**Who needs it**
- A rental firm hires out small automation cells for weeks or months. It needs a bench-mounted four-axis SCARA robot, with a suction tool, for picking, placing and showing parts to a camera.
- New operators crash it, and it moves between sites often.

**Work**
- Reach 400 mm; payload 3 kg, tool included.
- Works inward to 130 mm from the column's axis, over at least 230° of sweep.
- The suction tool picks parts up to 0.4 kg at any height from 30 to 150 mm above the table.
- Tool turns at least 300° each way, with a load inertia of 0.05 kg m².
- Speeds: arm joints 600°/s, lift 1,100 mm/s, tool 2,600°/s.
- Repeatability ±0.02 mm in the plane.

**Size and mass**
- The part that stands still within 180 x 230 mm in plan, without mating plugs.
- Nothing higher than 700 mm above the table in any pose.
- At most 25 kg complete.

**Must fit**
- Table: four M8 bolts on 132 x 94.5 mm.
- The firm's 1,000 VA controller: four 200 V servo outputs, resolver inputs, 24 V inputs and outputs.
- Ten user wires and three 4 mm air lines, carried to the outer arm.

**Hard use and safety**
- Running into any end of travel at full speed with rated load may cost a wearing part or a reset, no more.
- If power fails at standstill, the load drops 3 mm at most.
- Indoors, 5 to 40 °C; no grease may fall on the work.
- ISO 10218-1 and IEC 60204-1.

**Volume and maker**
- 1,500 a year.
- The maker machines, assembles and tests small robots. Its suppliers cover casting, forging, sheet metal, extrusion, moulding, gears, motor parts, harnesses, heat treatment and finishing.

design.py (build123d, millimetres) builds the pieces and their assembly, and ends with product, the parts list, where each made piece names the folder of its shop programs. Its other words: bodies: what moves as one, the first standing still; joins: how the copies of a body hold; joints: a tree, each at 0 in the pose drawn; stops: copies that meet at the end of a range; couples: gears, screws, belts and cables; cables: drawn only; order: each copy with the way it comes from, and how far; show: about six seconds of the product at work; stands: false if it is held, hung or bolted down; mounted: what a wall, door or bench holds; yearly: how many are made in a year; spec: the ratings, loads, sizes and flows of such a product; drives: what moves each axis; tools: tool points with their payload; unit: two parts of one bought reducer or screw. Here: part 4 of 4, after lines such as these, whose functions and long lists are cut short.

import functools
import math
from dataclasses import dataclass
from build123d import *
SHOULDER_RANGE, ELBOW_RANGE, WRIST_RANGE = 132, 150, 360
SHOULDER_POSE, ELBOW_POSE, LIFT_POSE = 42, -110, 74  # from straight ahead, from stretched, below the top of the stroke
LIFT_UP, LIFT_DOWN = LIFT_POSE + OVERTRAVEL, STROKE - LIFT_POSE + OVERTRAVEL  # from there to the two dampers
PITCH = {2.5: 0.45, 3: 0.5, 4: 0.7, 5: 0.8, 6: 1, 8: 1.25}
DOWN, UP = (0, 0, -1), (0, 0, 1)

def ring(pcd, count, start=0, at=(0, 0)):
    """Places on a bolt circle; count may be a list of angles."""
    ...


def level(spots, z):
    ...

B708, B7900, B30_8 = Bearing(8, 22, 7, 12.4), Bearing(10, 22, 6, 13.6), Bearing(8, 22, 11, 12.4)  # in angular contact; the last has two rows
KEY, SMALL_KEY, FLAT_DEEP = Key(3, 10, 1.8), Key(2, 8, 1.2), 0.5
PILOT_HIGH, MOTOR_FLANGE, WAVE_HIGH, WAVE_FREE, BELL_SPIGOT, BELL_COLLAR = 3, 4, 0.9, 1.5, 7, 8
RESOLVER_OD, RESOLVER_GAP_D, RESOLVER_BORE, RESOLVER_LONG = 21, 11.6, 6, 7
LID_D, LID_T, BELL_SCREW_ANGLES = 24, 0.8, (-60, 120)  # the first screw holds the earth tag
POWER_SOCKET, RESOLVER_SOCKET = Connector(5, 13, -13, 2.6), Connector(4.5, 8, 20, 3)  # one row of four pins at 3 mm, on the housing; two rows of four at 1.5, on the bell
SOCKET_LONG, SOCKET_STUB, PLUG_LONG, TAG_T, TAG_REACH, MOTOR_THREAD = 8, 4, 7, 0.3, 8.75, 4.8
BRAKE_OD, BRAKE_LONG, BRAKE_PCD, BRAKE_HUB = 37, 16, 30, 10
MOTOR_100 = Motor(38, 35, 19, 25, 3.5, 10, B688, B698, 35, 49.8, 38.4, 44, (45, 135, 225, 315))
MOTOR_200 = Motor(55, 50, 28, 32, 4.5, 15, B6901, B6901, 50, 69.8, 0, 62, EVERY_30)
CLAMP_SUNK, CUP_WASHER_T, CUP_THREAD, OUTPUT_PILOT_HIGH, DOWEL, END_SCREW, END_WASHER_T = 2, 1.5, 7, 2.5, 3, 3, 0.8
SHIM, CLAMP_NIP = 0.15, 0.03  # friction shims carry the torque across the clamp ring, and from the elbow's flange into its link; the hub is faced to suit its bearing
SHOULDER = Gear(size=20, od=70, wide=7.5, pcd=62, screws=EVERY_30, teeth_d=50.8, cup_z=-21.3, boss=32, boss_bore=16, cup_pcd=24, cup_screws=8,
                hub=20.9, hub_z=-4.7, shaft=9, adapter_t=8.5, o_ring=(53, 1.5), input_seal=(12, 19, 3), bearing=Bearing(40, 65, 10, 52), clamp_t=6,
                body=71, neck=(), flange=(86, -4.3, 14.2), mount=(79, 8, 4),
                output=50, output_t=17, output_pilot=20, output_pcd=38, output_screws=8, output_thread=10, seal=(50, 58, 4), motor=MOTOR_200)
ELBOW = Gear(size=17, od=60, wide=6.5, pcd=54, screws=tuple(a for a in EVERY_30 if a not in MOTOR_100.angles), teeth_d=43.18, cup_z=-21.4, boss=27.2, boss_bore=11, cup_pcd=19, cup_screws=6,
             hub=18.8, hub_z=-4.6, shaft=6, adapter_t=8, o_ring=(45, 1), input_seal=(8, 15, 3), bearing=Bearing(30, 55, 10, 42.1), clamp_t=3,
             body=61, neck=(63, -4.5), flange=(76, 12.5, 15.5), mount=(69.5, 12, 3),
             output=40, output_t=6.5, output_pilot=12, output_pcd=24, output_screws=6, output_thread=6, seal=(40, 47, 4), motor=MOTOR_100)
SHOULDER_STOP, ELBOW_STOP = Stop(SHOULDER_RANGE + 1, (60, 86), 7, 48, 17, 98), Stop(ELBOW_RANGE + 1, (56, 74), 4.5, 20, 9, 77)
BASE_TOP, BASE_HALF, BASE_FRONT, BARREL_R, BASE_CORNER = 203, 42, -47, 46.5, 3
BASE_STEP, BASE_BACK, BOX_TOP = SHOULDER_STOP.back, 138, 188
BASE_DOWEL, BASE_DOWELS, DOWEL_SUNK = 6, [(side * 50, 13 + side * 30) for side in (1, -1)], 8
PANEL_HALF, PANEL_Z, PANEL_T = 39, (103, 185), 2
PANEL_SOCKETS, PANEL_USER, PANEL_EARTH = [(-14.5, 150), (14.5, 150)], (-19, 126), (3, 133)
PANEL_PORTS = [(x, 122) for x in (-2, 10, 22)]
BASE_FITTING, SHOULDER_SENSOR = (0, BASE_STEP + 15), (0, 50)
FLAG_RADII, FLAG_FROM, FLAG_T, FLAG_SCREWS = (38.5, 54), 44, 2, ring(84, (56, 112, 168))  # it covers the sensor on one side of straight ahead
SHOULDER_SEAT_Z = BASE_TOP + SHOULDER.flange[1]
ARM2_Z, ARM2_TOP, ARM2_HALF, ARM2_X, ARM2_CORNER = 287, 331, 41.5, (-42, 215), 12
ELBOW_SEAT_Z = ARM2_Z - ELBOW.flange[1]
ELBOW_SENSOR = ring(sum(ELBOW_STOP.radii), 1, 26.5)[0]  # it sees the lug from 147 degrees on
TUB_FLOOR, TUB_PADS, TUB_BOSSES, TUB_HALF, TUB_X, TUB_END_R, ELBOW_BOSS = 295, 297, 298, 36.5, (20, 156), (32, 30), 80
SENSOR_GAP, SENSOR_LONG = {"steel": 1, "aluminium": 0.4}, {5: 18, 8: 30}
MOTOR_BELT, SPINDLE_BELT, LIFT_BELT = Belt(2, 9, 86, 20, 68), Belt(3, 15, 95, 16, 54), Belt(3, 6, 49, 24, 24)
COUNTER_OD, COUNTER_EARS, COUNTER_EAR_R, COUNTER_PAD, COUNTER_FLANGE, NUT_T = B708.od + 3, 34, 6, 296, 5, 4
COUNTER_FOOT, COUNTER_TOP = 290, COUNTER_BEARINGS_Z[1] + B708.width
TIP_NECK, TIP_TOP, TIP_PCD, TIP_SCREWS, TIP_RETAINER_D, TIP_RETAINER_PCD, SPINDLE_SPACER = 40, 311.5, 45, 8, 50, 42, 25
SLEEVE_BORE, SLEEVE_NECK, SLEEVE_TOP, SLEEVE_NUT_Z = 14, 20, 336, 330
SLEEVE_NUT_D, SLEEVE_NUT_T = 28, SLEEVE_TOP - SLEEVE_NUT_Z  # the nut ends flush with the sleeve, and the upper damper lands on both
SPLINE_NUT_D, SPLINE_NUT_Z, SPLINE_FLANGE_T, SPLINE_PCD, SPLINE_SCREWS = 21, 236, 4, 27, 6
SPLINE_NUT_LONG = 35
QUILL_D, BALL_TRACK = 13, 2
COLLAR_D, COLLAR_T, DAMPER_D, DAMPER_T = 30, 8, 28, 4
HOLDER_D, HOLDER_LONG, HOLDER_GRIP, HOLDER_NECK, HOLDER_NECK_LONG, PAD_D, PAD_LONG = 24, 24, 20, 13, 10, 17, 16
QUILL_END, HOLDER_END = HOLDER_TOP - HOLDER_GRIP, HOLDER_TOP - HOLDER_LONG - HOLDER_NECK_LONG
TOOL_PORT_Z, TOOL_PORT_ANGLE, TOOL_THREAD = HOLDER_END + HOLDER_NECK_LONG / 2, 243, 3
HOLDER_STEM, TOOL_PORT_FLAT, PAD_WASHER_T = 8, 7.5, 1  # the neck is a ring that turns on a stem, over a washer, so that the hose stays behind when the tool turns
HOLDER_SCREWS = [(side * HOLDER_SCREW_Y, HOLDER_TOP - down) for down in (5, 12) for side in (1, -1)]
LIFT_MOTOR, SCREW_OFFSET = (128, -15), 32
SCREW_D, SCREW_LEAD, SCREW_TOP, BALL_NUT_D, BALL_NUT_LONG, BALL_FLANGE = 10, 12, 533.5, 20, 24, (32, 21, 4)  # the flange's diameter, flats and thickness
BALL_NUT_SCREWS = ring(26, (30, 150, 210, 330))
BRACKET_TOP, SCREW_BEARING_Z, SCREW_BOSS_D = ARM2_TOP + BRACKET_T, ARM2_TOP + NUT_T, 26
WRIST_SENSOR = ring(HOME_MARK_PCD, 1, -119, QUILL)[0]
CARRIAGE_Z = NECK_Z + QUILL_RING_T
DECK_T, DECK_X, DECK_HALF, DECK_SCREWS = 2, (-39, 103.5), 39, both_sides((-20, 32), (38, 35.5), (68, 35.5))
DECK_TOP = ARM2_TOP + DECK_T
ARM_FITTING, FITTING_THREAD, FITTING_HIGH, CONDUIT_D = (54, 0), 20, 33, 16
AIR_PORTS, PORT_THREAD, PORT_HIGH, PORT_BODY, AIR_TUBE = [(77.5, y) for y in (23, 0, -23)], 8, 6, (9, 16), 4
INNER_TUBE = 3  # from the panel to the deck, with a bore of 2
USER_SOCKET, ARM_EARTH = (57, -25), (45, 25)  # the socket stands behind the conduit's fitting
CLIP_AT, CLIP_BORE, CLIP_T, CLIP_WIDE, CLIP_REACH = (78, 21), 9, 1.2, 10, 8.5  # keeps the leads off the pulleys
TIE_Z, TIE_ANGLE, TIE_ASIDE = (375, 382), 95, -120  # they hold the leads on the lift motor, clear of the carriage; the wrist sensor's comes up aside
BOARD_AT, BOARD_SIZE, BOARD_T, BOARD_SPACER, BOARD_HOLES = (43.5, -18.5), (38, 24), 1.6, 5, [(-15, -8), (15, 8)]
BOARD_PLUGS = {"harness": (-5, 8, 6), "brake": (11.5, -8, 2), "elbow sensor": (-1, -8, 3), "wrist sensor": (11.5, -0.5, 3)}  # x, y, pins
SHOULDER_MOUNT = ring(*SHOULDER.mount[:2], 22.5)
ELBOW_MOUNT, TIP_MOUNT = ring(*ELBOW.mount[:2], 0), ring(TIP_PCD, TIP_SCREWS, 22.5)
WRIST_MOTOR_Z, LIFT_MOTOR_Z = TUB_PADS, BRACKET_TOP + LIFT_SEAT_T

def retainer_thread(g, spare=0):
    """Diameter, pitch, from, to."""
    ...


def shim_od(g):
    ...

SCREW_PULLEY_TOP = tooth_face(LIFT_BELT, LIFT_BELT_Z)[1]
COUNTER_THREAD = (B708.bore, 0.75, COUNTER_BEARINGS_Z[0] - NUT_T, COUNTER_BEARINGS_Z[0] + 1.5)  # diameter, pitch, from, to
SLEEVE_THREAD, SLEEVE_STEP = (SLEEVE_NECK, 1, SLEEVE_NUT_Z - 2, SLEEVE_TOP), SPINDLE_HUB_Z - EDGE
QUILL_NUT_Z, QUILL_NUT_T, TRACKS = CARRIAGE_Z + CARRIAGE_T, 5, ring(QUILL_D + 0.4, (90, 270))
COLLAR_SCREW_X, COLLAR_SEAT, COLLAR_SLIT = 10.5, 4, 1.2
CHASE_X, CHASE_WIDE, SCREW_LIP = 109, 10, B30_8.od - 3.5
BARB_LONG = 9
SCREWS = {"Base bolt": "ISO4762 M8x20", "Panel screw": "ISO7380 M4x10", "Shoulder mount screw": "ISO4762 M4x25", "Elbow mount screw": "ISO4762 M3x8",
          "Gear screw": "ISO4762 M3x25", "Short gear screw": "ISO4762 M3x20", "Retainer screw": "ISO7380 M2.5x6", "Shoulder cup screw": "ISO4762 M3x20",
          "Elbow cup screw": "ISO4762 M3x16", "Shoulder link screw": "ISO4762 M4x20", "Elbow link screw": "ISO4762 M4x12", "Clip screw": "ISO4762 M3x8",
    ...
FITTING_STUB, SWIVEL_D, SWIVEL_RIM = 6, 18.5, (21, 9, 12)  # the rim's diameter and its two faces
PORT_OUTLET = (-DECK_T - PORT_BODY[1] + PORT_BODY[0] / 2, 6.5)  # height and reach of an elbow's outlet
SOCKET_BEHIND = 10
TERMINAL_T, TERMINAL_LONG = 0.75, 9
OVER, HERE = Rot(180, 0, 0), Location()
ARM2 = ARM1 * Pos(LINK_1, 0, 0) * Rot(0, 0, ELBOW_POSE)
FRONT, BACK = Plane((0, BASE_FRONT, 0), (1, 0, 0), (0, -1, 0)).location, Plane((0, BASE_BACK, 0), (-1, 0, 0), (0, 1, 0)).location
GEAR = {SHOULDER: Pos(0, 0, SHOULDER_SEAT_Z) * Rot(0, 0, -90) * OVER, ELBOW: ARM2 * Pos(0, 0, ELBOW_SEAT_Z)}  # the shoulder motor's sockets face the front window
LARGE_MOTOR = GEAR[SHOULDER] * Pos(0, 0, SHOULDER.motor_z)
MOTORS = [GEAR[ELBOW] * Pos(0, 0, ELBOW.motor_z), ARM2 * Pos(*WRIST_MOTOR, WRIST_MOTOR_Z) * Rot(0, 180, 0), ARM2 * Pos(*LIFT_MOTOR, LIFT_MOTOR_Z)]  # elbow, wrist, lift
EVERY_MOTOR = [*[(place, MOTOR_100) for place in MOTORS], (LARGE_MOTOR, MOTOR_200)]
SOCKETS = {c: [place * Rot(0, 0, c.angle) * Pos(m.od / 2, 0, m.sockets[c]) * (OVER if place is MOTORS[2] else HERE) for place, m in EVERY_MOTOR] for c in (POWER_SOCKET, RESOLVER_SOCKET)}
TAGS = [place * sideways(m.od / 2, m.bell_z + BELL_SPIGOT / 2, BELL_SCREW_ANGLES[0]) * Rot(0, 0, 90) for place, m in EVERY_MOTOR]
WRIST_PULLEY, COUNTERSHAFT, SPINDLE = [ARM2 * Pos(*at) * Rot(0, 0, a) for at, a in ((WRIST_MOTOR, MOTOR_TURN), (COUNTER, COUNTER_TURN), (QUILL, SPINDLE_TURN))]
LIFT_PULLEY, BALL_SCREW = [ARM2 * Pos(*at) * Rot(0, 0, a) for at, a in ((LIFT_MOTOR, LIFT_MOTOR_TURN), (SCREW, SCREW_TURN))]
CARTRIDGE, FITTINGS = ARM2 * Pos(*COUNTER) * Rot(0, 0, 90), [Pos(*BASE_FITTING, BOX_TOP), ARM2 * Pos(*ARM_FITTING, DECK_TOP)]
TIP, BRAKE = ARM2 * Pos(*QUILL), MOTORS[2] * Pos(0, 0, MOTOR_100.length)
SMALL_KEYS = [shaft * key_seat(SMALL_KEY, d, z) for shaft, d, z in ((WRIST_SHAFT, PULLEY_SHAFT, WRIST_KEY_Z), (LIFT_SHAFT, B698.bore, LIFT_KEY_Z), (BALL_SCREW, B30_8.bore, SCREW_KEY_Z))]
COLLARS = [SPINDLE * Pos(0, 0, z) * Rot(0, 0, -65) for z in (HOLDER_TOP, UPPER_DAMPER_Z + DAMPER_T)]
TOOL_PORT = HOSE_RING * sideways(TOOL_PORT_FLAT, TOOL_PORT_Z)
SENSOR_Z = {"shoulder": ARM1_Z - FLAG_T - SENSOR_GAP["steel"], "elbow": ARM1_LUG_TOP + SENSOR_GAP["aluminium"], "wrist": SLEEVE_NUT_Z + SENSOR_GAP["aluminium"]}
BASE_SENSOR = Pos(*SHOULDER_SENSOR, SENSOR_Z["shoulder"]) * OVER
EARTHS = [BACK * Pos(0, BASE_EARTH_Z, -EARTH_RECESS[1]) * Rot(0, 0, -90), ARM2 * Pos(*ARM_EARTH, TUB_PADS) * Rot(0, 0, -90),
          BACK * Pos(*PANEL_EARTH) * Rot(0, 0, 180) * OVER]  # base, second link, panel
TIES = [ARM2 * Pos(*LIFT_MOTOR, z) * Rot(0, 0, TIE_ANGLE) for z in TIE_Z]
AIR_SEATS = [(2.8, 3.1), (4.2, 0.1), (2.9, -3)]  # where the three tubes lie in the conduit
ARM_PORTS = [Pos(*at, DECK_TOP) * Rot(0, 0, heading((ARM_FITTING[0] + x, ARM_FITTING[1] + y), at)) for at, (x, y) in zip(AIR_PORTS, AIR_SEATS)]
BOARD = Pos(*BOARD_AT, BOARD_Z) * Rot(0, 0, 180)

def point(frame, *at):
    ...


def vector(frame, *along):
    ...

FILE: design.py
def thread(male, d, pitch, start, end):
    """A thread between two points, or between two heights on the z axis."""
    return {"male": male, "d": d, "pitch": pitch, **{key: [0, 0, at] if isinstance(at, (int, float)) else list(at) for key, at in (("from", start), ("to", end))}}


def side_thread(angle, inner, outer, z):
    return thread(False, 3, PITCH[3], *[(*ring(d, 1, angle)[0], z) for d in (inner, outer)])


def bought(name, material, finish, grams, *threads, **more):
    return {"bought": name, "material": material, "finish": finish, "grams": grams, **({"threads": list(threads)} if threads else {}), **more}


def nut(name, d, pitch, high, grams, material="brass", finish="nickel"):
    return bought(name, material, finish, grams, thread(False, d, pitch, 0, high))


LINK_PAINT, COVER_GREY, BLACK = "#c3c7ca paint", "#a9a9ae plastic", "blackened steel"
MADE = {
    ("cast iron", LINK_PAINT): ["Riser", "Base"],
    ("aluminium A356", LINK_PAINT): ["First link", "Second link"],
    ("steel DC01", LINK_PAINT): ["Front cover", "Connector panel", "Deck"],
    ("ABS V0", COVER_GREY): ["Tall cover", "Pod"],
    ("ABS V0", "#26282e plastic"): ["Elbow cap"],
    ("aluminium 6061-T6", "black anodised aluminium"): ["Motor housing", "Motor bell", "Large motor housing", "Large motor bell"],
    ("aluminium 6061-T6", "aluminium"): ["Shoulder motor adapter", "Elbow motor adapter", "Carriage", "Lift bracket", "Lift motor plate"],
    ("aluminium 5052-H32", "aluminium"): ["Motor lid"],
    ("steel C45", "bright steel"): ["Shoulder motor shaft", "Elbow motor shaft", "Wrist motor shaft", "Lift motor shaft", "Countershaft", "Inner spacer", "Outer spacer",
                                    "Counter spacer", "Quill spacer", "Quill ring", "Shoulder clamp ring", "Elbow clamp ring"],
    ("alloy steel 42CrMo4", "bright steel"): ["Shoulder output flange", "Elbow output flange"],
    ("steel C45", BLACK): ["Shoulder gear housing", "Elbow gear housing", "Shoulder bearing retainer", "Elbow bearing retainer", "Spindle housing", "Spindle sleeve",
                           "Counter cartridge"],
    ("mild steel S235", BLACK): ["Spindle retainer", "Shoulder cup washer", "Elbow cup washer", "Screw retainer", "Wrist motor plate", "Home flag"],
    ("stainless steel 303", "stainless steel"): ["Tool holder"],
    ("FR4", "green"): ["Junction board"],
}
PIECES = {name: {"folder": name.lower().replace(" ", "_"), "material": material, "finish": finish} for (material, finish), names in MADE.items() for name in names}
BRIGHT_SCREWS = {"stainless steel": ("Panel screw", "Bell screw", "Cover screw", "Pod screw", "Cap screw", "Earth screw"),
                 "zinc steel": ("Elbow mount screw", "Spindle screw", "Spline screw", "Tool clamp screw")}
PIECES |= {name: {"bought": size, "finish": next((finish for finish, names in BRIGHT_SCREWS.items() if name in names), "black steel")} for name, size in SCREWS.items()}
PIECES |= {f"{name} {side} ring": {"bought": f"BEARING {size}"} for side in ("outer", "inner")
           for name, size in (("Bearing", 688), ("Front bearing", 698), ("Large bearing", 6901), ("Spindle bearing", 6805))}
for name, b, kind, grams in (("Counter", B708, "angular contact ball bearing 708-2RS, {}, 3.3 kN", (8.5, 3.5)), ("Quill", B7900, "angular contact ball bearing 7900, {}, 2.9 kN", (6, 3)),
                             ("Screw", B30_8, "double-row angular contact ball bearing 30/8-2RS, {}, 5.2 kN", (15, 5))):
    PIECES |= {f"{name} bearing {side} ring": bought(kind.format(f"{b.bore} x {b.od} x {b.width}"), "bearing steel", "ground steel", g) for side, g in zip(("outer", "inner"), grams)}
for joint, g, torque, rating, grams in (("Shoulder", SHOULDER, 25, 10.6, (130, 56, 84, 92.7, 67.3, 2.7, 0.6, 0.5)), ("Elbow", ELBOW, 16, 8.36, (75, 30, 45, 70.7, 49.3, 1.8, 0.45, 0.4))):
    reducer = f"strain wave reducer, cup component set {g.size} with Oldham hub, 50 to 1, {torque} N m"
    rollers = f"crossed roller bearing {g.bearing.bore} x {g.bearing.od} x {g.bearing.width}, split outer ring, {rating} kN"
    PIECES |= {f"{joint} circular spline": bought(reducer, "cast iron", "grey steel", grams[0]),
               f"{joint} flexspline": bought(reducer, "alloy steel", "bright steel", grams[1]),
               f"{joint} wave generator": bought(reducer, "bearing steel", "bright steel", grams[2], *[side_thread(a, g.shaft, g.hub, g.hub_z / 2) for a in (0, -90)]),
               f"{joint} bearing outer ring": bought(rollers, "bearing steel", "ground steel", grams[3]),
               f"{joint} bearing inner ring": bought(rollers, "bearing steel", "ground steel", grams[4]),
               f"{joint} lip seal": bought("rotary shaft seal {} x {} x {}, nbr".format(*g.seal), "rubber NBR", "black rubber", grams[5]),
               f"{joint} input seal": bought("rotary shaft seal {} x {} x {}, fkm".format(*g.input_seal), "rubber FKM", "#6a4634 rubber", grams[6]),
               f"{joint} O-ring": {"bought": "ORING {}x{}".format(*g.o_ring)},
               f"{joint} friction shim": bought(f"diamond-coated friction shim {shim_od(g)} x {SHIM}, for cup set {g.size}", "steel", "nickel", grams[7])}
    PIECES[f"{joint} gear housing"]["threads"], PIECES[f"{joint} bearing retainer"]["threads"] = [thread(False, *retainer_thread(g, 0.3))], [thread(True, *retainer_thread(g))]
for size, m, rating, grams in (("", MOTOR_100, "100 W, 0.32 N m, 200 V, 0.9 A", (120, 20, 32)), ("Large ", MOTOR_200, "200 W, 0.64 N m, 200 V, 1.5 A", (300, 62, 98))):
    stator = f"wound stator {m.stator} x {m.stack} for a frameless servo motor, {rating}"  # the potting insulates its end turns from the housing
    PIECES |= {f"{size}stator".capitalize(): bought(stator, "laminated silicon steel", "steel", grams[0]),
               f"{size}stator windings".capitalize(): bought(stator, "copper, potted", "copper", grams[1]),
               f"{size}rotor".capitalize(): bought(f"magnet rotor {m.stator_bore - 1} x {m.stack} for a frameless servo motor", "steel ring with neodymium magnets", "nickel", grams[2])}
for name, kind, grams in (("Motor", "4 pins at 3 mm, 250 V 5 A", 1), ("Resolver", "8 pins at 1.5 mm, 50 V 1 A", 0.5)):
    PIECES |= {f"{name} {half}": bought(f"keyed {half} with latch, {kind}", "PBT", finish, grams) for half, finish in (("socket", "black plastic"), ("plug", "white plastic"))}
SPLINE = f"ball spline {QUILL_D}, solid shaft with a flanged and a plain nut {SPLINE_NUT_D} x {SPLINE_NUT_LONG}, 100 N m of tilt as a pair"
BALL_SET, BRAKE_SET = f"ball screw and nut {SCREW_D} x {SCREW_LEAD}, 2.5 kN", "spring-applied brake 0.32 N m, 24 V 6 W, bore 6, 37 x 16"
SWIVEL = f"swivel conduit fitting M20x1.5 for {CONDUIT_D} mm conduit, with strain relief"
AIR_THREAD = thread(True, PORT_THREAD, 0.75, -DECK_T, PORT_HIGH - 2.5)
# Pulleys, quill and ball screw are ordered with their bores and ends machined as drawn
PIECES |= {
    "Earth stud": {"bought": "STUD M3x6"}, "Earth nut": {"bought": "ISO4032 M3"}, "Clinch nut": {"bought": "CLINCH M3"},
    "Cable clip": bought(f"nylon P-clip {CLIP_BORE} mm, {CLIP_WIDE} wide, M3", "PA66", "black plastic", 0.6),
    "Cable tie": bought("cable tie 2.5 x 160, nylon, 80 N", "PA66", "black plastic", 0.4, flexible=True),
    "Base dowel": {"bought": f"ISO2338 {BASE_DOWEL}x{2 * DOWEL_SUNK}"}, "Link dowel": {"bought": f"ISO2338 {DOWEL}x8"}, "Slot washer": {"bought": "ISO7089 M4"},
    "Pad washer": {"bought": "ISO7089 M5"}, "Link washer": {"bought": "ISO7089 M4"},
    "Link shim": bought(f"diamond-coated friction shim {ELBOW.output - 1} x {SHIM}, six holes on {ELBOW.output_pcd}", "steel", "nickel", 1.1),
    "Washer": bought("small washer ISO7092 M3, 6 x 0.5", "steel", "zinc steel", 0.08),
    **dict.fromkeys(("Shoulder end washer", "Pulley washer"), bought("large or penny washer ISO7093 M3.5, 11 x 0.8, zinc steel", "steel", "zinc steel", 0.53)),
    "Elbow end washer": bought("large or penny washer ISO7093 M3, 9 x 0.8, zinc steel", "steel", "zinc steel", 0.35),
    **{name: bought(f"parallel key DIN6885 A {key.wide} x {key.wide} x {key.long}, steel C45", "steel C45", "bright steel", grams) for name, key, grams in (("Key", KEY, 0.66), ("Small key", SMALL_KEY, 0.24))},
    "Wave washer": bought(f"wave spring washer 15.6 x 12.8 x 0.2, free height {WAVE_FREE}, 20 N", "spring steel", "bright steel", 0.1, flexible=True),
    "Large wave washer": bought(f"wave spring washer 23.6 x 19.5 x 0.25, free height {WAVE_FREE}, 30 N", "spring steel", "bright steel", 0.27, flexible=True),
    "Resolver stator": bought("frameless resolver, wound stator 21 x 7, 7 V 10 kHz", "laminated silicon steel", "copper", 10),
    "Resolver rotor": bought("frameless resolver, rotor 11 x 6.4, bore 6", "laminated silicon steel", "steel", 3),
    "Earth tag": bought("solder tag M2.5, straight", "brass, tinned", "tin", 0.076),
    **{name: bought(f"urethane block {stop.radii[1] - stop.radii[0]} x {stop.high} x {stop.buffer}, {shore} Shore A", "polyurethane rubber", "#cfd0c8 rubber", grams)
       for name, stop, shore, grams in (("Shoulder buffer", SHOULDER_STOP, 90, 25), ("Elbow buffer", ELBOW_STOP, 95, 3.8))},
    "Brake": bought(BRAKE_SET, "mild steel S235", "zinc steel", 95), "Brake disc": bought(BRAKE_SET, "steel hub, disc with linings", "black linings", 7),
    "Wrist motor pulley": bought("timing pulley GT2, 20 teeth, 9 mm belt, bore 6 with keyway", "steel C45", "bright steel", 9.5),
    "Counter pulley": bought("double timing pulley, GT2 68 teeth and GT3 16 teeth, bore 8", "aluminium 7075", "aluminium", 29),
    "Spindle pulley": bought("timing pulley GT3, 54 teeth, 15 mm belt, bore 20 with keyway", "aluminium 6061", "aluminium", 77),
    "Lift pulley": bought("timing pulley GT3, 24 teeth, 6 mm belt, bore 8 with keyway, one flange", "aluminium 6061", "aluminium", 7.6),
    "Screw pulley": bought("timing pulley GT3, 24 teeth, 6 mm belt, bore 8 with keyway, one flange", "steel C45", "bright steel", 18),
    **{name: bought(f"timing belt round-tooth GT{b.pitch}, {b.pitch} mm, {b.wide} wide, endless, {b.pitch * b.teeth} long, {b.teeth} teeth", "rubber", "black rubber", grams, flexible=True)
       for name, b, grams in (("Motor belt", MOTOR_BELT, 2), ("Spindle belt", SPINDLE_BELT, 10.5), ("Lift belt", LIFT_BELT, 2.2))},
    "Bearing nut": nut("bearing lock nut M8x0.75, hexagon 11", B708.bore, 0.75, NUT_T, 1.6, "steel", "black steel"),
    "Quill nut": nut("bearing lock nut M10x0.75, hexagon 14", B7900.bore, 0.75, QUILL_NUT_T, 3.3, "steel", "black steel"),
    "Sleeve nut": nut(f"slotted bearing lock nut M20x1, {SLEEVE_NUT_D} x {SLEEVE_NUT_T}", SLEEVE_NECK, 1, SLEEVE_NUT_T, 13.2, "steel", "black steel"),
    "Gland nut": nut("brass back nut M20x1.5, 24 x 3", 20, 1.5, 3, 5.3),
    "User socket nut": nut("brass back nut M12x1, 15 x 2.5", 12, 1, 2.5, 1.9),
    "Air port nut": nut("brass bulkhead nut M8x0.75, 10 x 2", PORT_THREAD, 0.75, 2, 0.69),
    "Shoulder sensor nut": nut("thin sensor nut M8x1, hexagon 13", 8, 1, 4, 3.46),
    "Home sensor nut": nut("thin sensor nut M5x0.5, hexagon 7", 5, 0.5, 2.5, 0.5),
    "Quill": bought(SPLINE, "bearing steel", "ground steel", 325, thread(True, B7900.bore, 0.75, QUILL_NUT_Z - 1, QUILL_NUT_Z + QUILL_NUT_T)),
    "Spline nut": bought(SPLINE, "bearing steel", "black steel", 70), "Upper spline nut": bought(SPLINE, "bearing steel", "black steel", 57),
    "Ball screw": bought(BALL_SET, "bearing steel", "bright steel", 118, thread(True, SCREW_D, SCREW_LEAD, SCREW_PULLEY_TOP, SCREW_TOP),
                         thread(True, B30_8.bore, 0.75, SCREW_BEARING_Z - NUT_T, SCREW_BEARING_Z + 1)),
    "Ball nut": bought(BALL_SET, "bearing steel", "grey steel", 48, thread(False, SCREW_D, SCREW_LEAD, -BALL_FLANGE[2], BALL_NUT_LONG - BALL_FLANGE[2]),
                       *[thread(False, 3, PITCH[3], (*at, 0), (*at, -BALL_FLANGE[2])) for at in BALL_NUT_SCREWS]),
    "Stop collar": bought(f"slit clamp collar {QUILL_D} x {COLLAR_D} x {COLLAR_T}", "aluminium 6061", "aluminium", 11.4,
                          thread(False, 3, PITCH[3], *[(COLLAR_SCREW_X, -y, COLLAR_T / 2) for y in (COLLAR_SLIT / 2, 10)])),
    "Damper": bought(f"urethane washer {QUILL_D} x {DAMPER_D} x {DAMPER_T}, 95 Shore A, self-adhesive", "polyurethane rubber", "#4a4540 rubber", 2.3),
    "Board spacer": bought(f"aluminium round spacer M3 x {BOARD_SPACER}, plain, outside 6", "aluminium", "plain aluminium", 0.27),
    "Shoulder sensor": bought("inductive proximity sensor M8, range 1.5 mm, 24 V, NPN, with fixed lead", "stainless steel", "stainless steel", 8, thread(True, 8, 1, 0, SENSOR_LONG[8])),
    "Home sensor": bought("inductive proximity sensor M5, range 1.5 mm, 24 V, NPN", "stainless steel", "stainless steel", 2, thread(True, 5, 0.5, 0, SENSOR_LONG[5])),
    "Conduit fitting": bought(SWIVEL, "PA6", "black plastic", 9, thread(True, FITTING_THREAD, 1.5, 0, -FITTING_STUB)), "Conduit swivel": bought(SWIVEL, "PA6", "black plastic", 3),
    "Power socket": bought("circular panel socket M20, 19 pins, 250 V 5 A", "brass", "nickel", 28, thread(True, 20, 1.5, 0, -8)),
    "Signal socket": bought("circular panel socket M20, 37 pins, 60 V 2 A", "brass", "nickel", 28, thread(True, 20, 1.5, 0, -8)),
    "User socket": bought("circular panel socket M12, 10 pins, 30 V 1.5 A", "brass", "black plastic", 10, thread(True, 12, 1, 0, -8)),
    "Air inlet": bought(f"push-in reducing bulkhead union M8, {AIR_TUBE} to {INNER_TUBE} mm tube", "POM", "black plastic", 3, AIR_THREAD),
    **{f"{colour} air port": bought(f"push-in reducing bulkhead elbow M8, {AIR_TUBE} to {INNER_TUBE} mm tube, {colour.lower()}", "POM", f"{finish} plastic", 3, AIR_THREAD)
       for colour, finish in (("Red", "#c8202c"), ("Blue", "#24488c"), ("Black", "black"))},
    "Earth terminal": bought("bare crimp ring terminal M3, 1.5 mm2", "copper, tinned", "tin", 0.42),
    "Hose ring": bought(f"swivel banjo ring for a stem of {HOLDER_STEM}, with seals, M5 port", "brass", "nickel", 6.5,
                        thread(False, 5, PITCH[5], *[(x, 0, TOOL_PORT_Z) for x in (TOOL_PORT_FLAT - TOOL_THREAD, TOOL_PORT_FLAT)])),
    "Hose barb": bought("hose barb M5 for 4 mm tube", "brass", "nickel", 1.6, thread(True, 5, PITCH[5], 0, 0.3 - TOOL_THREAD)),
    "Suction pad": bought(f"vacuum suction pad {PAD_D} mm, bellows, nitrile, M5 male", "rubber NBR", "black rubber", 5, thread(True, 5, PITCH[5], 0, TOOL_THREAD + PAD_WASHER_T)),
}
PIECES["Countershaft"]["threads"], PIECES["Spindle sleeve"]["threads"] = [thread(True, *COUNTER_THREAD)], [thread(True, *SLEEVE_THREAD)]
PIECES["Base"]["threads"] = [thread(False, 8, 1, (*SHOULDER_SENSOR, BASE_TOP), (*SHOULDER_SENSOR, BOX_TOP))]

# Each step of the order also gives its copies to the body that they move with
BODIES = {name: [] for name in ("base", "first link", "second link", "carriage", "quill", "spindle", "countershaft", "ball screw", "shoulder rotor", "elbow rotor", "wrist rotor", "lift rotor",
                                "hose ring", "base swivel", "arm swivel")}
JOINS = []


def many(name, first, last=None):
    """Copies first to last of a piece, or its first so many."""
    return [f"{name}-{k}" for k in (range(first, last + 1) if last else range(1, first + 1))]


def put(body, copies, way=None, travel=60, join=(), **more):
    copies = [copies] if isinstance(copies, str) else copies
    BODIES[body] += copies
    if join:
        JOINS.extend([copy, *join] for copy in copies[:1 if len({c.rpartition("-")[0] for c in copies}) > 1 else None])
    return {"put": copies, **({"from": list(way), "travel": travel} if way else {}), **more}


def together(*steps):
    """The parts of one bought unit, which go in as one."""
    return {**steps[0], "put": [copy for step in steps for copy in step["put"]]}


def bearing(name, k, fixed, turning, way, housing=None, shaft=None, travel=60):
    return together(put(fixed, f"{name} outer ring-{k}", way, travel, housing and (housing, "press")), put(turning, f"{name} inner ring-{k}", join=shaft and (shaft, "press")))


def group(name, *steps):
    return {"group": name, "steps": list(steps)}


def fit(name, way, travel=100, **more):
    return {"put": ["@" + name], **({"from": list(way), "travel": travel} if way else {}), **more}


def bell_screw(k, i, body):
    return put(body, f"Bell screw-{2 * k - 1 + i}", vector(EVERY_MOTOR[k - 1][0], *ring(2, 1, BELL_SCREW_ANGLES[i])[0], 0), 20)


def motor_steps(axis, k, body):
    """Builds motor k; the fourth is the large one. The front bearing is pressed in before the stator, and its inner ring is backed up while the shaft goes in."""
    (place, m), rotor, shaft = EVERY_MOTOR[k - 1], f"{axis} rotor", f"{axis.capitalize()} motor shaft-1"
    size, n = ("large ", 1) if m is MOTOR_200 else ("", k)
    housing, bell, stator, windings, magnets, spring = [f"{size}{name}-{n}".capitalize() for name in ("motor housing", "motor bell", "stator", "stator windings", "rotor", "wave washer")]
    rear = vector(place, *UP)
    first, second = [("Large bearing", 1), ("Large bearing", 2)] if size else [("Front bearing", k), ("Bearing", k)]
    JOINS.extend([["{} inner ring-{}".format(*first), shaft, "press"], ["{} outer ring-{}".format(*second), bell, "glue"]])  # the glue sets under the wave washer's preload
    steps = [group(rotor, put(rotor, shaft), put(rotor, magnets, rear, join=(shaft, "glue")), bearing(*second, body, rotor, rear, shaft=shaft)),
             put(body, housing), bearing(*first, body, rotor, rear, housing), put(body, [stator, windings], rear, join=(housing, "glue")), fit(rotor, rear), put(body, spring, rear), put(body, bell, rear),
             bell_screw(k, 1, body), put(body, f"Resolver stator-{k}", rear, join=(bell, "glue")), put(rotor, f"Resolver rotor-{k}", rear, join=(shaft, "glue"))]
    if axis == "lift":
        return steps + [together(put(body, "Brake-1", rear), put(rotor, "Brake disc-1")), put(body, many("Brake screw", 3), rear)]
    return steps + [put(body, f"Motor lid-{min(k, 3)}", rear, join=(bell, "glue"))]

def wire_up(k, body):
    """Tag and sockets go on the tails of motor k once the driver has passed them to its flange screws. The housing is left bare under the tag."""
    housing, bell = [f"Large motor {piece}-1" if k == 4 else f"Motor {piece}-{k}" for piece in ("housing", "bell")]
    return [put(body, f"Earth tag-{k}", vector(TAGS[k - 1], *UP), 20), bell_screw(k, 0, body),
            *[put(body, f"{name} socket-{k}", outward(SOCKETS[c][k - 1]), 20, (seat, "glue")) for name, c, seat in (("Motor", POWER_SOCKET, housing), ("Resolver", RESOLVER_SOCKET, bell))]]


def plug_in(k, body, *aside):
    """Both plugs of motor k; a latch holds each, and it pulls out by hand"""
    return [put(body, f"{name} plug-{k}", join=(f"{name} socket-{k}", "press"), path=[vector(SOCKETS[c][k - 1], 0, 0, -SOCKET_LONG / 2 - 1), *aside])
            for name, c in (("Resolver", RESOLVER_SOCKET), ("Motor", POWER_SOCKET))]


def gear_unit(joint, g, n, k, fixed, moving):
    """A motor on its gear; n counts the joints, k the motors. The gear is packed with grease before the motor shuts it."""
    name, rotor, motor_side, link_side = joint.capitalize(), f"{joint} rotor", vector(GEAR[g], *UP), vector(GEAR[g], *DOWN)
    housing, flange, retainer, adapter = [f"{name} {piece}-1" for piece in ("gear housing", "output flange", "bearing retainer", "motor adapter")]
    JOINS.append([f"{name} bearing inner ring-1", flange, "press"])
    on_shaft = [put(rotor, "Key-1", vector(LARGE_MOTOR, 0, 1, 0), 50)] if g is SHOULDER else [put(fixed, many("Motor screw", 4), motor_side, 80)]
    return group(f"{joint} unit",
                 group(f"{joint} motor", *motor_steps(joint, k, fixed),
                       group(f"{joint} adapter", put(fixed, adapter), put(fixed, f"{name} input seal-1", link_side, join=(adapter, "press"))), fit(f"{joint} adapter", link_side), *on_shaft,
                       put(rotor, f"{name} wave generator-1", link_side), put(rotor, f"{name} end washer-1", link_side), put(rotor, f"End screw-{n}", link_side),
                       *[put(rotor, f"Hub set screw-{2 * n - 1 + i}", vector(GEAR[g], *way), 40) for i, way in enumerate(((1, 0, 0), (0, -1, 0)))]),
                 put(fixed, housing), bearing(f"{name} bearing", 1, fixed, moving, link_side, housing), put(fixed, retainer, link_side), put(fixed, f"{name} lip seal-1", link_side, join=(retainer, "press")),
                 put(moving, flange, link_side), *[put(moving, f"{name} {piece}", motor_side) for piece in ("friction shim-1", "clamp ring-1", "friction shim-2", "flexspline-1", "cup washer-1")],
                 put(moving, many(f"{name} cup screw", g.cup_screws), motor_side), put(fixed, f"{name} O-ring-1", motor_side), put(fixed, f"{name} circular spline-1", motor_side),
                 put(fixed, f"{name} O-ring-2", motor_side), fit(f"{joint} motor", motor_side),
                 put(fixed, many("Gear screw" if g is SHOULDER else "Short gear screw", len(g.screws)), motor_side, 100), *wire_up(k, fixed),
                 put(moving, f"Link dowel-{n}", link_side, join=(flange, "press")))


def outward(frame):
    return vector(frame, 1, 0, 0)


def small_key(k, body):
    return put(body, f"Small key-{k}", vector(SMALL_KEYS[k - 1], *UP), 30)


def motor_pulley(k, body, name, way):
    """It goes on over its key, and an end screw clamps it."""
    return [put(body, copy, way) for copy in (f"{name}-1", f"Pulley washer-{k}", f"End screw-{k + 2}")]


ARM, BEHIND, AHEAD = "second link", (0, 1, 0), (0, -1, 0)
# Bearing seats in steel are drawn at the nominal size: those joined by "press" are k5 and J6, and pairs are matched for preload
# Set screws, lock nuts, threaded retainers and all screws that turn with a shaft go in with threadlocker
# The belts are endless. The wrist's two are hung on their pulleys as these go in, and their "wound" steps are where they are tensioned, to 55 and 160 N
# The lift's belt goes on with the screw's pulley; the motor's pulley drops into it, and the plate is drawn back to 45 N. The upper spline nut is bonded, as the quill lines it up
ORDER = [
    put("base", "Riser-1"), put("base", many("Base dowel", 2), UP, join=("Riser-1", "press")), put("base", "Base-1", UP), put("base", many("Base bolt", 4), UP, 130),
    gear_unit("shoulder", SHOULDER, 1, 4, "base", "first link"), fit("shoulder unit", UP), put("base", many("Shoulder mount screw", len(SHOULDER_MOUNT)), UP, 90),
    put("base", many("Shoulder buffer", 2), UP, join=("Base-1", "glue")), put("base", "Shoulder sensor-1", UP), put("base", "Shoulder sensor nut-1", UP),
    together(put("base", "Conduit fitting-1", UP), put("base swivel", "Conduit swivel-1")),
    group("first link", put("first link", "First link-1"), put("first link", "Home flag-1", DOWN), put("first link", many("Flag screw", len(FLAG_SCREWS)), DOWN),
          put("first link", many("Elbow buffer", 2), UP)),
    fit("first link", UP), put("first link", many("Shoulder link screw", SHOULDER.output_screws), UP),
    group("second link", put(ARM, "Second link-1"), put(ARM, many("Link dowel", 3, 4), UP, join=("Second link-1", "press")),
          gear_unit("elbow", ELBOW, 2, 1, ARM, "first link"), fit("elbow unit", DOWN), put(ARM, many("Elbow mount screw", len(ELBOW_MOUNT)), DOWN, 80),
          put(ARM, "Home sensor-1", UP, 80), put(ARM, "Home sensor nut-1", UP, 80),
          group("spindle", put(ARM, "Spindle housing-1"), bearing("Spindle bearing", 2, ARM, "spindle", DOWN, "Spindle housing-1"), put(ARM, "Outer spacer-1", DOWN),
                put("spindle", "Inner spacer-1", DOWN), bearing("Spindle bearing", 1, ARM, "spindle", DOWN, "Spindle housing-1"), put(ARM, "Spindle retainer-1", DOWN),
                put(ARM, many("Spindle retainer screw", 4), DOWN), put("spindle", "Spindle sleeve-1", DOWN, 100), put("spindle", "Key-2", vector(SPINDLE, 0, 1, 0), 30)),
          fit("spindle", DOWN, 120), put(ARM, many("Spindle screw", TIP_SCREWS), DOWN),
          group("wrist motor", *motor_steps("wrist", 2, ARM), small_key(1, "wrist rotor"), *motor_pulley(1, "wrist rotor", "Wrist motor pulley", UP),
                put(ARM, "Wrist motor plate-1", UP), put(ARM, many("Motor screw", 5, 8), DOWN, 80), *wire_up(2, ARM)),
          fit("wrist motor", UP, 120), put(ARM, many("Slot washer", 3, 4), DOWN, 80), put(ARM, many("Plate screw", 2), DOWN, 80),
          put("spindle", "Spindle pulley-1", UP), put("spindle", "Sleeve nut-1", UP),
          group("countershaft", group("counter pulley", put("countershaft", "Countershaft-1"), put("countershaft", "Counter pulley-1", UP, join=("Countershaft-1", "press"))),
                put(ARM, "Counter cartridge-1"), bearing("Counter bearing", 1, ARM, "countershaft", DOWN), put("countershaft", "Counter spacer-1", UP),
                bearing("Counter bearing", 2, ARM, "countershaft", UP), fit("counter pulley", UP), put("countershaft", "Bearing nut-1", DOWN)),
          fit("countershaft", UP), put(ARM, many("Slot washer", 2), DOWN), put(ARM, many("Counter screw", 2), DOWN),
          put(ARM, "Motor belt-1", in_place="wound"), put(ARM, "Spindle belt-1", in_place="wound"),
          together(put("spindle", "Spline nut-1", DOWN, 260), put("spindle", "Upper spline nut-1", join=("Spindle sleeve-1", "glue")), put("quill", "Quill-1")),
          put("spindle", many("Spline screw", SPLINE_SCREWS), DOWN, 140),
          put("quill", "Damper-2", UP, join=("Stop collar-2", "glue")), put("quill", "Stop collar-2", UP, join=("Quill-1", "clamp")), put("quill", "Collar screw-2", vector(COLLARS[1], 0, 1, 0), 30),
          group("lift", group("screw", together(put("ball screw", "Ball screw-1"), put("carriage", "Ball nut-1")), small_key(3, "ball screw"),
                              group("screw pulley", put("ball screw", "Screw pulley-1"), put(ARM, "Lift belt-1", UP, 30)), fit("screw pulley", DOWN)),
                put(ARM, "Lift bracket-1"), bearing("Screw bearing", 1, ARM, "ball screw", DOWN, "Lift bracket-1"), put(ARM, "Screw retainer-1", DOWN),
                put(ARM, many("Retainer screw", 2), DOWN), put(ARM, "Home sensor-2", UP), put(ARM, "Home sensor nut-2", UP), fit("screw", UP), put("ball screw", "Bearing nut-2", DOWN)),
          fit("lift", UP, 160), put(ARM, many("Bracket screw", 4), UP, 220),
          group("lift motor", *motor_steps("lift", 3, ARM), small_key(2, "lift rotor"), put(ARM, "Lift motor plate-1", DOWN), put(ARM, many("Motor screw", 9, 12), UP, 90),
                *motor_pulley(2, "lift rotor", "Lift pulley", DOWN), *wire_up(3, ARM)),
          fit("lift motor", UP, 220), put(ARM, many("Washer", 3), UP, 200), put(ARM, many("Seat screw", 3), UP, 220), put("quill", "Quill ring-1", UP),
          group("carriage", put("carriage", "Carriage-1"), bearing("Quill bearing", 1, "carriage", "quill", DOWN, "Carriage-1"), put("quill", "Quill spacer-1", UP),
                bearing("Quill bearing", 2, "carriage", "quill", UP, "Carriage-1")),
          fit("carriage", UP, 130), put("quill", "Quill nut-1", UP), put("carriage", many("Ball nut screw", 4), UP, 130)),
    put("first link", "Link shim-1", UP), fit("second link", UP), put("first link", many("Link washer", ELBOW.output_screws), DOWN), put("first link", many("Elbow link screw", ELBOW.output_screws), DOWN),
    *plug_in(1, ARM, vector(ARM2, 15, 0, 0), [0, 0, 60]), *plug_in(2, ARM, vector(ARM2, -8, 0, 0), vector(ARM2, 0, 70, 0)), *plug_in(3, ARM, vector(ARM2, 2.5, 0, 0), vector(ARM2, 0, -70, 0)),
    put(ARM, many("Board spacer", 2), UP), put(ARM, "Junction board-1", UP), put(ARM, many("Board screw", 2), UP), put(ARM, "Earth terminal-2", UP), put(ARM, "Earth screw-2", UP),
    put(ARM, "Cable clip-1", UP), put(ARM, "Clip screw-1", UP), *[put(ARM, tie, join=("Motor housing-3", "tie"), in_place="tied") for tie in many("Cable tie", len(TIES))],
    group("deck", put(ARM, "Deck-1"), put(ARM, many("Clinch nut", 2), DOWN, join=("Deck-1", "press")), together(put(ARM, "Conduit fitting-2", UP), put("arm swivel", "Conduit swivel-2")),
          put(ARM, "User socket-2", UP), put(ARM, ["Gland nut-3", "User socket nut-2"], DOWN),
          put(ARM, ["Red air port-1", "Blue air port-1", "Black air port-1"], DOWN), put(ARM, many("Air port nut", 4, 6), UP)),
    fit("deck", UP), put(ARM, many("Cover screw", 5, 10), UP), put(ARM, "Elbow cap-1", UP), put(ARM, many("Cap screw", 2), UP),
    put(ARM, "Pod-1", DOWN), put(ARM, many("Pod screw", 4), DOWN), put(ARM, "Tall cover-1", UP, 220), put(ARM, many("Cover screw", 4), UP, 220),
    *plug_in(4, "base", [0, -60, 0]),  # the base is shut last, once the harness is in
    put("base", "Earth terminal-1", BEHIND), put("base", "Earth screw-1", BEHIND),
    group("panel", put("base", "Connector panel-1"), put("base", "Earth stud-1", BEHIND, join=("Connector panel-1", "press")), put("base", ["Power socket-1", "Signal socket-1", "User socket-1"], BEHIND),
          put("base", [*many("Gland nut", 2), "User socket nut-1"], AHEAD), put("base", many("Air inlet", 3), AHEAD), put("base", many("Air port nut", 3), BEHIND),
          put("base", "Earth terminal-3", AHEAD), put("base", "Earth nut-1", AHEAD)),
    fit("panel", BEHIND), put("base", many("Panel screw", 5, 8), BEHIND), put("base", "Front cover-1", AHEAD), put("base", many("Panel screw", 4), AHEAD),
    put("quill", "Damper-1", DOWN, join=("Stop collar-1", "glue")), put("quill", "Stop collar-1", DOWN, join=("Quill-1", "clamp")), put("quill", "Collar screw-1", vector(COLLARS[0], 0, 1, 0), 30),
    put("quill", "Tool holder-1", DOWN, 40, ("Quill-1", "clamp")), put("quill", "Tool set screw-1", outward(SPINDLE), 30),
    put("quill", many("Tool clamp screw", len(HOLDER_SCREWS)), vector(SPINDLE, -1, 0, 0), 30), put("hose ring", "Hose ring-1", DOWN, 30),
    put("hose ring", "Hose barb-1", vector(TOOL_PORT, *UP), 30), put("quill", "Pad washer-1", DOWN, 30), put("quill", "Suction pad-1", DOWN, 30),
]
JOINS += [[ring_name, shaft, "press"] for shaft, names in (("Countershaft-1", many("Counter bearing inner ring", 2)), ("Ball screw-1", ["Screw bearing inner ring-1"]),
          ("Spindle sleeve-1", many("Spindle bearing inner ring", 2)), ("Quill-1", many("Quill bearing inner ring", 2))) for ring_name in names]
JOINS += [[copy, seat, "glue"] for seat, name in (("Counter cartridge-1", "Counter bearing outer ring"), ("First link-1", "Elbow buffer")) for copy in many(name, 2)]


def hinge(name, on, moves, frame, z, **more):
    return {"name": name, "type": "hinge", "on": on, "moves": moves, "at": point(frame, 0, 0, z), "axis": list(UP), **more}


def belted(follows, drive, wheel, driver, belt):
    return {"follows": follows, "drive": drive, "between": [wheel, driver], "belt": belt}


def bent(frame, radius, *corners):
    """Points and directions along straight runs between the corners, joined by bends of that radius."""
    at = [Vector(point(frame, *corner)) for corner in corners]
    runs = [(b - a).normalized() for a, b in zip(at, at[1:])]
    way = [(at[0], runs[0])]
    for corner, before, after in zip(at[1:], runs, runs[1:]):
        half = math.radians(before.get_angle(after)) / 2
        back = radius * math.tan(half)
        middle = [(corner + (after - before).normalized() * radius * (1 / math.cos(half) - 1), (before + after).normalized())] if half > math.radians(48) else []
        way += [(corner - before * back, before), *middle, (corner + after * back, after)] if back > 0.1 else []
    return way + [(at[-1], runs[-1])]


def on(body, way):
    return [[body, [round(v, 2) for v in at], [round(v, 3) for v in along]] for at, along in way]


def cable(d, finish, *stretches):
    return {"d": d, "finish": finish, "through": [place for stretch in stretches for place in stretch]}


def lead(d, finish, body, frame, *corners):
    return cable(d, finish, on(body, bent(frame, BEND * d, *corners)))


POWER, SIGNAL, EARTH = "#d86a1c plastic", "#55408c plastic", "#9ab524 plastic"
POWER_D, SIGNAL_D, CONTROL_D, USER_D, THIN, BEND = 2.6, 2.2, 2.1, 3.2, 1.8, 3.3  # a bend's radius is in diameters
POWER_IN, SIGNAL_IN = PANEL_SOCKETS
LOOP_Y, LOOP_Z, MOTOR_LEADS_Z = 68, (121, 158), 158  # the harness lies in a loop in the cable box, which takes up its twist and lets the panel come off

# The conduit rises from the base and arches over into the second link
ARCH_R, ARCH_TOP, ARCH_FALL = 52, 531, 50
FITTING_AT, BASE_MOUTH, ARM_MOUTH = Vector(point(ARM2, *ARM_FITTING, 0)), BOX_TOP + FITTING_HIGH, DECK_TOP + FITTING_HIGH
ARCH = Plane(FITTING_AT, x_dir=Vector(BASE_FITTING) - FITTING_AT).location
CONDUIT_FOOT = [(Vector(*BASE_FITTING, BASE_MOUTH), Vector(UP)), (Vector(*BASE_FITTING, BASE_MOUTH + 2 * ARCH_R), Vector(UP))]
CONDUIT_ARCH = [(Vector(point(ARCH, ARCH_R * (1 + math.sin(a)) - 5, 0, ARCH_TOP - ARCH_R * (1 - math.cos(a)))), Vector(vector(ARCH, -math.cos(a), 0, math.sin(a))))
                for a in map(math.radians, (ARCH_FALL - 10, 0, -90))] + [(Vector(point(ARM2, *ARM_FITTING, ARM_MOUTH)), Vector(DOWN))]


def seated(way, seat):
    """The way of a lead that keeps its place in the conduit; seat is that place in the second link's fitting."""
    shift, along, across = Vector(vector(ARM2, *seat, 0)), Vector(vector(ARCH, 1, 0, 0)), Vector(vector(ARCH, 0, 1, 0))
    return [(at + across * shift.dot(across) + run.cross(across) * shift.dot(along), run) for at, run in way]


def harness(d, finish, seat, from_panel, leaves, drops, *onward):
    """A lead from the connector panel, round the loop, which it joins at y = leaves, and through the conduit into the second link, where it turns off at z = drops."""
    foot = seated(CONDUIT_FOOT, seat)
    x, y, _ = foot[0][0]
    out = y - BASE_FITTING[1]
    low, high = LOOP_Z[0] + out, LOOP_Z[1] - out
    start = bent(HERE, BEND * USER_D, *from_panel, (x, leaves, low), (x, LOOP_Y + out, low), (x, LOOP_Y + out, high), (x, y, high), (x, y, BOX_TOP))
    x, y = ARM_FITTING[0] + seat[0], ARM_FITTING[1] + seat[1]
    end = bent(ARM2, BEND * d, (x, y, DECK_TOP + 2), (x, y, drops), *onward)
    return cable(d, finish, on("base", start + foot), on(ARM, seated(CONDUIT_ARCH, seat) + end))


def behind(at, angle, run, deep=SOCKET_BEHIND):
    """The way out of the back of something in the connector panel: from the pins at that angle, or from its middle."""
    x, y, z = point(BACK, *(at if angle is None else ring(11, 1, 180 - angle, at)[0]), PANEL_T - deep)
    return [(x, y, z), (x, y - run, z)]


def air_tube(k, finish, run, leaves):
    return harness(INNER_TUBE, finish, AIR_SEATS[k], behind(PANEL_PORTS[-1 - k], None, run, DECK_T + PORT_BODY[1]), leaves, DECK_TOP + PORT_OUTLET[0],
                   point(ARM_PORTS[k], -PORT_OUTLET[1], 0, PORT_OUTLET[0]))


def plug_end(c, k):
    """Where a lead enters a plug of motor k, in the frame of its link."""
    return point((ARM2.inverse() if k < 4 else HERE) * SOCKETS[c][k - 1], c.high / 2, 0, -SOCKET_LONG / 2 - PLUG_LONG)


def above(at, z):
    return [(*at[:2], z), at]


def round_motor(*angles):
    return level(ring(MOTOR_200.od + 7.6, angles), MOTOR_LEADS_Z)


def motor_leads(k, body):
    """Inside motor k: three phases to the windings, earth to the tag, and three pairs to the resolver."""
    (_, m), power, resolver = EVERY_MOTOR[k], SOCKETS[POWER_SOCKET][k], SOCKETS[RESOLVER_SOCKET][k]
    phases = [lead(1.1, f"{colour} plastic", body, power, (0, *at), ((m.stator - 4.4 - m.od) / 2, *at)) for colour, at in zip(("red", "white", "black"), ring(1.4, 3))]
    pairs = [lead(0.6, SIGNAL, body, resolver, (0, *at), ((RESOLVER_OD - m.od) / 2, *at)) for at in ring(1.6, 6)]
    eye = point(power.inverse() * TAGS[k], TAG_REACH, 0, TAG_T)
    return [*phases, *pairs, lead(1.1, EARTH, body, power, (POWER_SOCKET.high / 2, math.copysign(POWER_SOCKET.wide / 2, eye[1]), 0), eye)]


def header(name):
    return point(BOARD, *BOARD_PLUGS[name][:2], BOARD_T + 6)


def clipped(across, up, *ends):
    """The run of a lead through the cable clip."""
    return [(x, CLIP_AT[1] + across, TUB_PADS + CLIP_T + CLIP_BORE / 2 + up) for x in ends]


def chased(y, *ends):
    """The run of a lead up through the notch in the lift bracket."""
    return [(CHASE_X, y, z) for z in ends]


def tied(d, angle, *ends):
    """The run of a lead up the lift motor's side, under the cable ties."""
    (at,) = ring(MOTOR_100.od + d + 0.2, 1, TIE_ANGLE + angle, LIFT_MOTOR)
    return [(*at, z) for z in ends]


def earthed(k, *way):
    """From the barrel of earth terminal k onward."""
    return [point(EARTHS[k], TERMINAL_LONG + out, 0, up) for out, up in ((0, 1.65), *way)]


# Rails, all from the controller's cabinet, which holds their fuses and whose two-channel stop circuit cuts motor power and the brake's 24 V.
# Each lead is a cable for continuous flexing: fine-stranded ETFE cores in a thin PUR jacket. The conduit is a smooth, wire-reinforced sleeve with a bore of 14.
# Its nine leads and three tubes fill 41 % of that and lie within 11.5, so that they slide and twist freely
#   motor power, 200 V three-phase, a drive for each motor: shoulder 1.5 A (4.5 peak), elbow, wrist and lift 0.9 A (2.7 peak); power socket, orange leads
#     of three phases and earth, 4 x 0.2 mm2, 3.5 A, 300/500 V; the earth core goes on from the motor's socket to a tag on its housing
#   resolvers, 7 V at 10 kHz, 50 mA, an input for each: signal socket, violet leads of three pairs of 0.05 mm2 in one braid, to a socket of their own on each motor
#   24 V, 0.5 A: signal socket, grey lead of 6 x 0.08 mm2 to the junction board, which feeds the brake (0.25 A, own output) and the elbow and wrist sensors
#     (an input each); the shoulder sensor has its own lead. A diode and a suppressor on the board clamp the brake's coil at 38 V, so that it shuts
#     in about 20 ms and the load drops about 1 mm; the brake's output bears the 62 V that this puts on it
#   user wiring, ten cores of 0.14 mm2 between the two user sockets; three air tubes
#   earth: power socket, a green lead each to base, connector panel and second link; front cover and deck bear on bare metal
CABLES = [
    cable(CONDUIT_D, "black plastic", on("base", CONDUIT_FOOT), on(ARM, CONDUIT_ARCH)),  # its arch stands free between the two swivels
    lead(POWER_D, POWER, "base", HERE, *behind(POWER_IN, 0, 6), (18.5, 93, 153), *round_motor(30, 0, -28, -52), *above(plug_end(POWER_SOCKET, 4), MOTOR_LEADS_Z)),
    lead(SIGNAL_D, SIGNAL, "base", HERE, *behind(SIGNAL_IN, 180, 3), (-22.5, 80, 153), *round_motor(150, 180, 205, 225), *above(plug_end(RESOLVER_SOCKET, 4), MOTOR_LEADS_Z)),
    lead(THIN, "black plastic", "base", HERE, *behind(SIGNAL_IN, 120, 8.5), (-10, 67.5, 157), *above(point(BASE_SENSOR, 0, 0, SENSOR_LONG[8]), 162.5)),
    harness(POWER_D, POWER, (-2.5, -3.6), [*behind(POWER_IN, 300, 8.5), (6.5, 96, 112.5)], 85, 316, *above(plug_end(POWER_SOCKET, 1), 297)),
    harness(SIGNAL_D, SIGNAL, (-4.3, -1.6), [*behind(SIGNAL_IN, 0, 9.5), (7, 110, 129.5)], 95, 314.5, *above(plug_end(RESOLVER_SOCKET, 1), 319.5)),
    harness(POWER_D, POWER, (-0.1, 1.9), behind(POWER_IN, 180, 8), 98.5, 298.5, *clipped(-1.4, -1.8, 71.5, 98), *above(plug_end(POWER_SOCKET, 2), 279.5)),
    harness(SIGNAL_D, SIGNAL, (0.3, 4.6), behind(SIGNAL_IN, 240, 7), 95, 302, *clipped(1.4, -1.8, 70, 96), (103.5, 11.5, 280), *above(plug_end(RESOLVER_SOCKET, 2), 261.5)),
    harness(POWER_D, POWER, (-2.6, 0.5), behind(POWER_IN, 240, 9), 95.5, 295, *clipped(-1.7, 1.1, 60.5, 90.5), *chased(16.9, 331.5, 364.5),
            *tied(POWER_D, 9, 368.5, 452), *above(plug_end(POWER_SOCKET, 3), 432.5)),
    harness(SIGNAL_D, SIGNAL, (-2.1, 4), behind(SIGNAL_IN, 300, 18), 97.5, 307.5, *clipped(1, 1.1, 52.5, 89), *chased(20.3, 326, 351.5),
            *tied(SIGNAL_D, -1, 370, 448.5), *above(plug_end(RESOLVER_SOCKET, 3), 434)),
    harness(CONTROL_D, "grey plastic", (0, -4.6), [*behind(SIGNAL_IN, 60, 14.5), (-1.5, 112, 128)], 100, 326.5, *above(header("harness"), 317.5)),
    harness(USER_D, "grey plastic", (-0.1, -1.4), behind(PANEL_USER, None, 4), 95.5, 313, *above((*USER_SOCKET, DECK_TOP - SOCKET_BEHIND), 311)),
    harness(THIN, EARTH, (-4, 2.6), behind(POWER_IN, 120, 6.5), 95, 328, (46, 10.5, TUB_PADS + 1.65), (ARM_EARTH[0], ARM_EARTH[1] - TERMINAL_LONG, TUB_PADS + 1.65)),
    lead(THIN, EARTH, "base", HERE, *earthed(0, (4.5, 1.65), (11, -0.5)), (15.5, 90.5, 158), (18.5, 116, 153), *behind(POWER_IN, 60, 9)[::-1]),
    lead(THIN, EARTH, "base", HERE, *earthed(2, (7, 1.65), (6, 12)), (6, 119, 144), *behind(POWER_IN, None, 4)[::-1]),
    air_tube(0, "#c8202c plastic", 5, 92),
    air_tube(1, "#24488c plastic", 3, 99),
    air_tube(2, "black plastic", 7.5, 107.5),
    lead(THIN, "red plastic", ARM, ARM2, *above((*ring(20, 1, 120, LIFT_MOTOR)[0], LIFT_MOTOR_Z + MOTOR_100.length + BRAKE_LONG), 450)[::-1], *tied(THIN, -9.5, 373.5, 435.5)[::-1],
         *chased(23.1, 329, 370.5)[::-1], *clipped(-0.2, 3.3, 66.5, 88)[::-1], (36, 8.5, 310.5), (31.5, -1.5, 317.5), *above(header("brake"), 316.5)),
    lead(THIN, "black plastic", ARM, ARM2, *above((*WRIST_SENSOR, SENSOR_Z["wrist"] + SENSOR_LONG[5]), 352.5)[::-1], (154, -23, 361.5), *tied(THIN, TIE_ASIDE, 374.5, 388.5),
         *level(ring(MOTOR_100.od + 6, (3, 27, 51), at=LIFT_MOTOR), 390), *tied(THIN, -17, 375, 384)[::-1], *chased(25.6, 332, 350.5)[::-1],
         *clipped(3.2, 0, 70, 85.5)[::-1], (63, 25.5, 308), (44, 3.5, 319), (36.5, -6.5, 318), *above(header("wrist sensor"), 317)),
    lead(THIN, "black plastic", ARM, ARM2, *above((*ELBOW_SENSOR, SENSOR_Z["elbow"] + SENSOR_LONG[5]), 309.5)[::-1], (49.5, 15, 323), (46, 3.5, 324), *above(header("elbow sensor"), 315)),
    *[inner for k, body in enumerate((ARM, ARM, ARM, "base")) for inner in motor_leads(k, body)],
    cable(AIR_TUBE, "#d9d83c plastic",  # it hangs free between the port and the tool's hose ring
          on(ARM, bent(ARM2, 22, (*AIR_PORTS[1], DECK_TOP + PORT_HIGH), (81, 0, 398), (88, -52, 398), (95, -52, 240))),
          on("carriage", [(Vector(point(ARM2, *at)), Vector(vector(ARM2, *way)).normalized()) for at, way in (((75, -44, 172), (-0.03, 0.13, -1)), ((104, -29, 119), (1, 0.38, -0.45)))]),
          on("hose ring", [(Vector(point(TOOL_PORT, 0, 0, BARB_LONG)), Vector(vector(TOOL_PORT, *DOWN)))])),
]

# Homing, one axis at a time: the lift rises to its lower damper at a low force; the shoulder turns toward the edge of its flag, which is straight ahead,
# and the flag tells on which side it stands; there the elbow folds until its sensor sees the lug; the wrist turns to the mark on its pulley
product = {
    "name": "SCARA robot, reach 400",
    "yearly": 1500,
    "pieces": PIECES,
    "bodies": BODIES,
    "joins": JOINS,
    "joints": [
        hinge("shoulder", "base", "first link", HERE, SHOULDER_SEAT_Z - SHOULDER.bearing_z, range=[-SHOULDER_RANGE - SHOULDER_POSE, SHOULDER_RANGE - SHOULDER_POSE]),
        hinge("elbow", "first link", ARM, ARM2, ELBOW_SEAT_Z + ELBOW.bearing_z, range=[-ELBOW_RANGE - ELBOW_POSE, ELBOW_RANGE - ELBOW_POSE]),
        {"name": "lift", "type": "slide", "on": ARM, "moves": "carriage", "at": point(TIP, 0, 0, CARRIAGE_Z), "axis": list(UP), "range": [-LIFT_DOWN, LIFT_UP]},
        hinge("wrist", "carriage", "quill", TIP, CARRIAGE_Z, range=[-WRIST_RANGE, WRIST_RANGE]),
        hinge("spindle", ARM, "spindle", TIP, ARM2_Z),
        hinge("countershaft", ARM, "countershaft", COUNTERSHAFT, COUNTER_TOP),
        hinge("ball screw", ARM, "ball screw", BALL_SCREW, ARM2_TOP),
        hinge("shoulder rotor", "base", "shoulder rotor", LARGE_MOTOR, 0),
        *[hinge(f"{axis} rotor", ARM, f"{axis} rotor", place, 0) for axis, place in zip(("elbow", "wrist", "lift"), MOTORS)],
        hinge("hose ring", "quill", "hose ring", TIP, TOOL_PORT_Z),
        *[hinge(name, on, name, place, SWIVEL_RIM[1], slack=True) for name, on, place in zip(("base swivel", "arm swivel"), ("base", ARM), FITTINGS)],
    ],
    "stops": [{"joint": "lift", "at": LIFT_UP, "between": ["Damper-1", "Spline nut-1"]}, {"joint": "lift", "at": -LIFT_DOWN, "between": ["Damper-2", "Spindle sleeve-1"]}],
    "couples": [
        {"follows": "shoulder rotor", "drive": "shoulder", "ratio": -50, "between": ["Shoulder wave generator-1", "Shoulder flexspline-1"], "unit": True},
        {"follows": "elbow rotor", "drive": "elbow", "ratio": 50, "between": ["Elbow wave generator-1", "Elbow flexspline-1"], "unit": True},
        {"follows": "ball screw", "drive": "lift", "ratio": -360 / SCREW_LEAD, "between": ["Ball screw-1", "Ball nut-1"], "unit": True},
        belted("lift rotor", "ball screw", "Lift pulley-1", "Screw pulley-1", "Lift belt-1"),
        {"follows": "spindle", "drive": "wrist", "ratio": 1, "between": ["Spline nut-1", "Quill-1"], "unit": True},
        belted("countershaft", "spindle", "Counter pulley-1", "Spindle pulley-1", "Spindle belt-1"),
        belted("wrist rotor", "countershaft", "Wrist motor pulley-1", "Counter pulley-1", "Motor belt-1"),
    ],
    "drives": [
        {"joint": "shoulder", "by": ["Large stator-1", "Large rotor-1"], "rated": 22, "peak": 56, "speed": 600},
        {"joint": "elbow", "by": ["Stator-1", "Rotor-1"], "rated": 11, "peak": 34, "speed": 600},
        {"joint": "lift", "by": ["Stator-3", "Rotor-3"], "rated": 140, "peak": 420, "speed": 1100, "brake": True},
        {"joint": "wrist", "by": ["Stator-2", "Rotor-2"], "rated": 3.3, "peak": 8, "speed": 2600},  # the drive's current limit sets the peak
    ],
    "tools": [{"on": "Quill-1", "at": point(TIP, 0, 0, QUILL_END), "payload_kg": 3}],  # the robot's rating, tool included; this suction tool is for parts to 0.4 kg
    "cables": CABLES,
    "order": ORDER,
    "show": [
        {"move": {"lift": -60}, "seconds": 0.6},
        {"move": {"lift": 60}, "seconds": 0.6},
        {"move": {"shoulder": 25, "elbow": 75, "wrist": 90, "hose ring": -90}, "seconds": 1},
        {"move": {"shoulder": -100, "elbow": 170, "wrist": -180, "hose ring": 180}, "seconds": 1.4},
        {"move": {"lift": -60}, "seconds": 0.6},
        {"move": {"lift": 60}, "seconds": 0.6},
        {"move": {"shoulder": 0, "elbow": 0, "wrist": 0, "hose ring": 0, "lift": 0}, "seconds": 1.2},
    ],
    "stands": False,
    "mounted": ["Riser-1"],
    "spec": {"grams": 17000 + 5400 + 100,  # the robot with its harness, and an estimate for riser and tool
             "flows": [{"of": "air", "bar": 0.8, "in": point(TIP, 0, 0, HOLDER_END - 3), "out": point(TOOL_PORT, 0, 0, BARB_LONG - 1), "bore": 1.5}]},  # suction
}
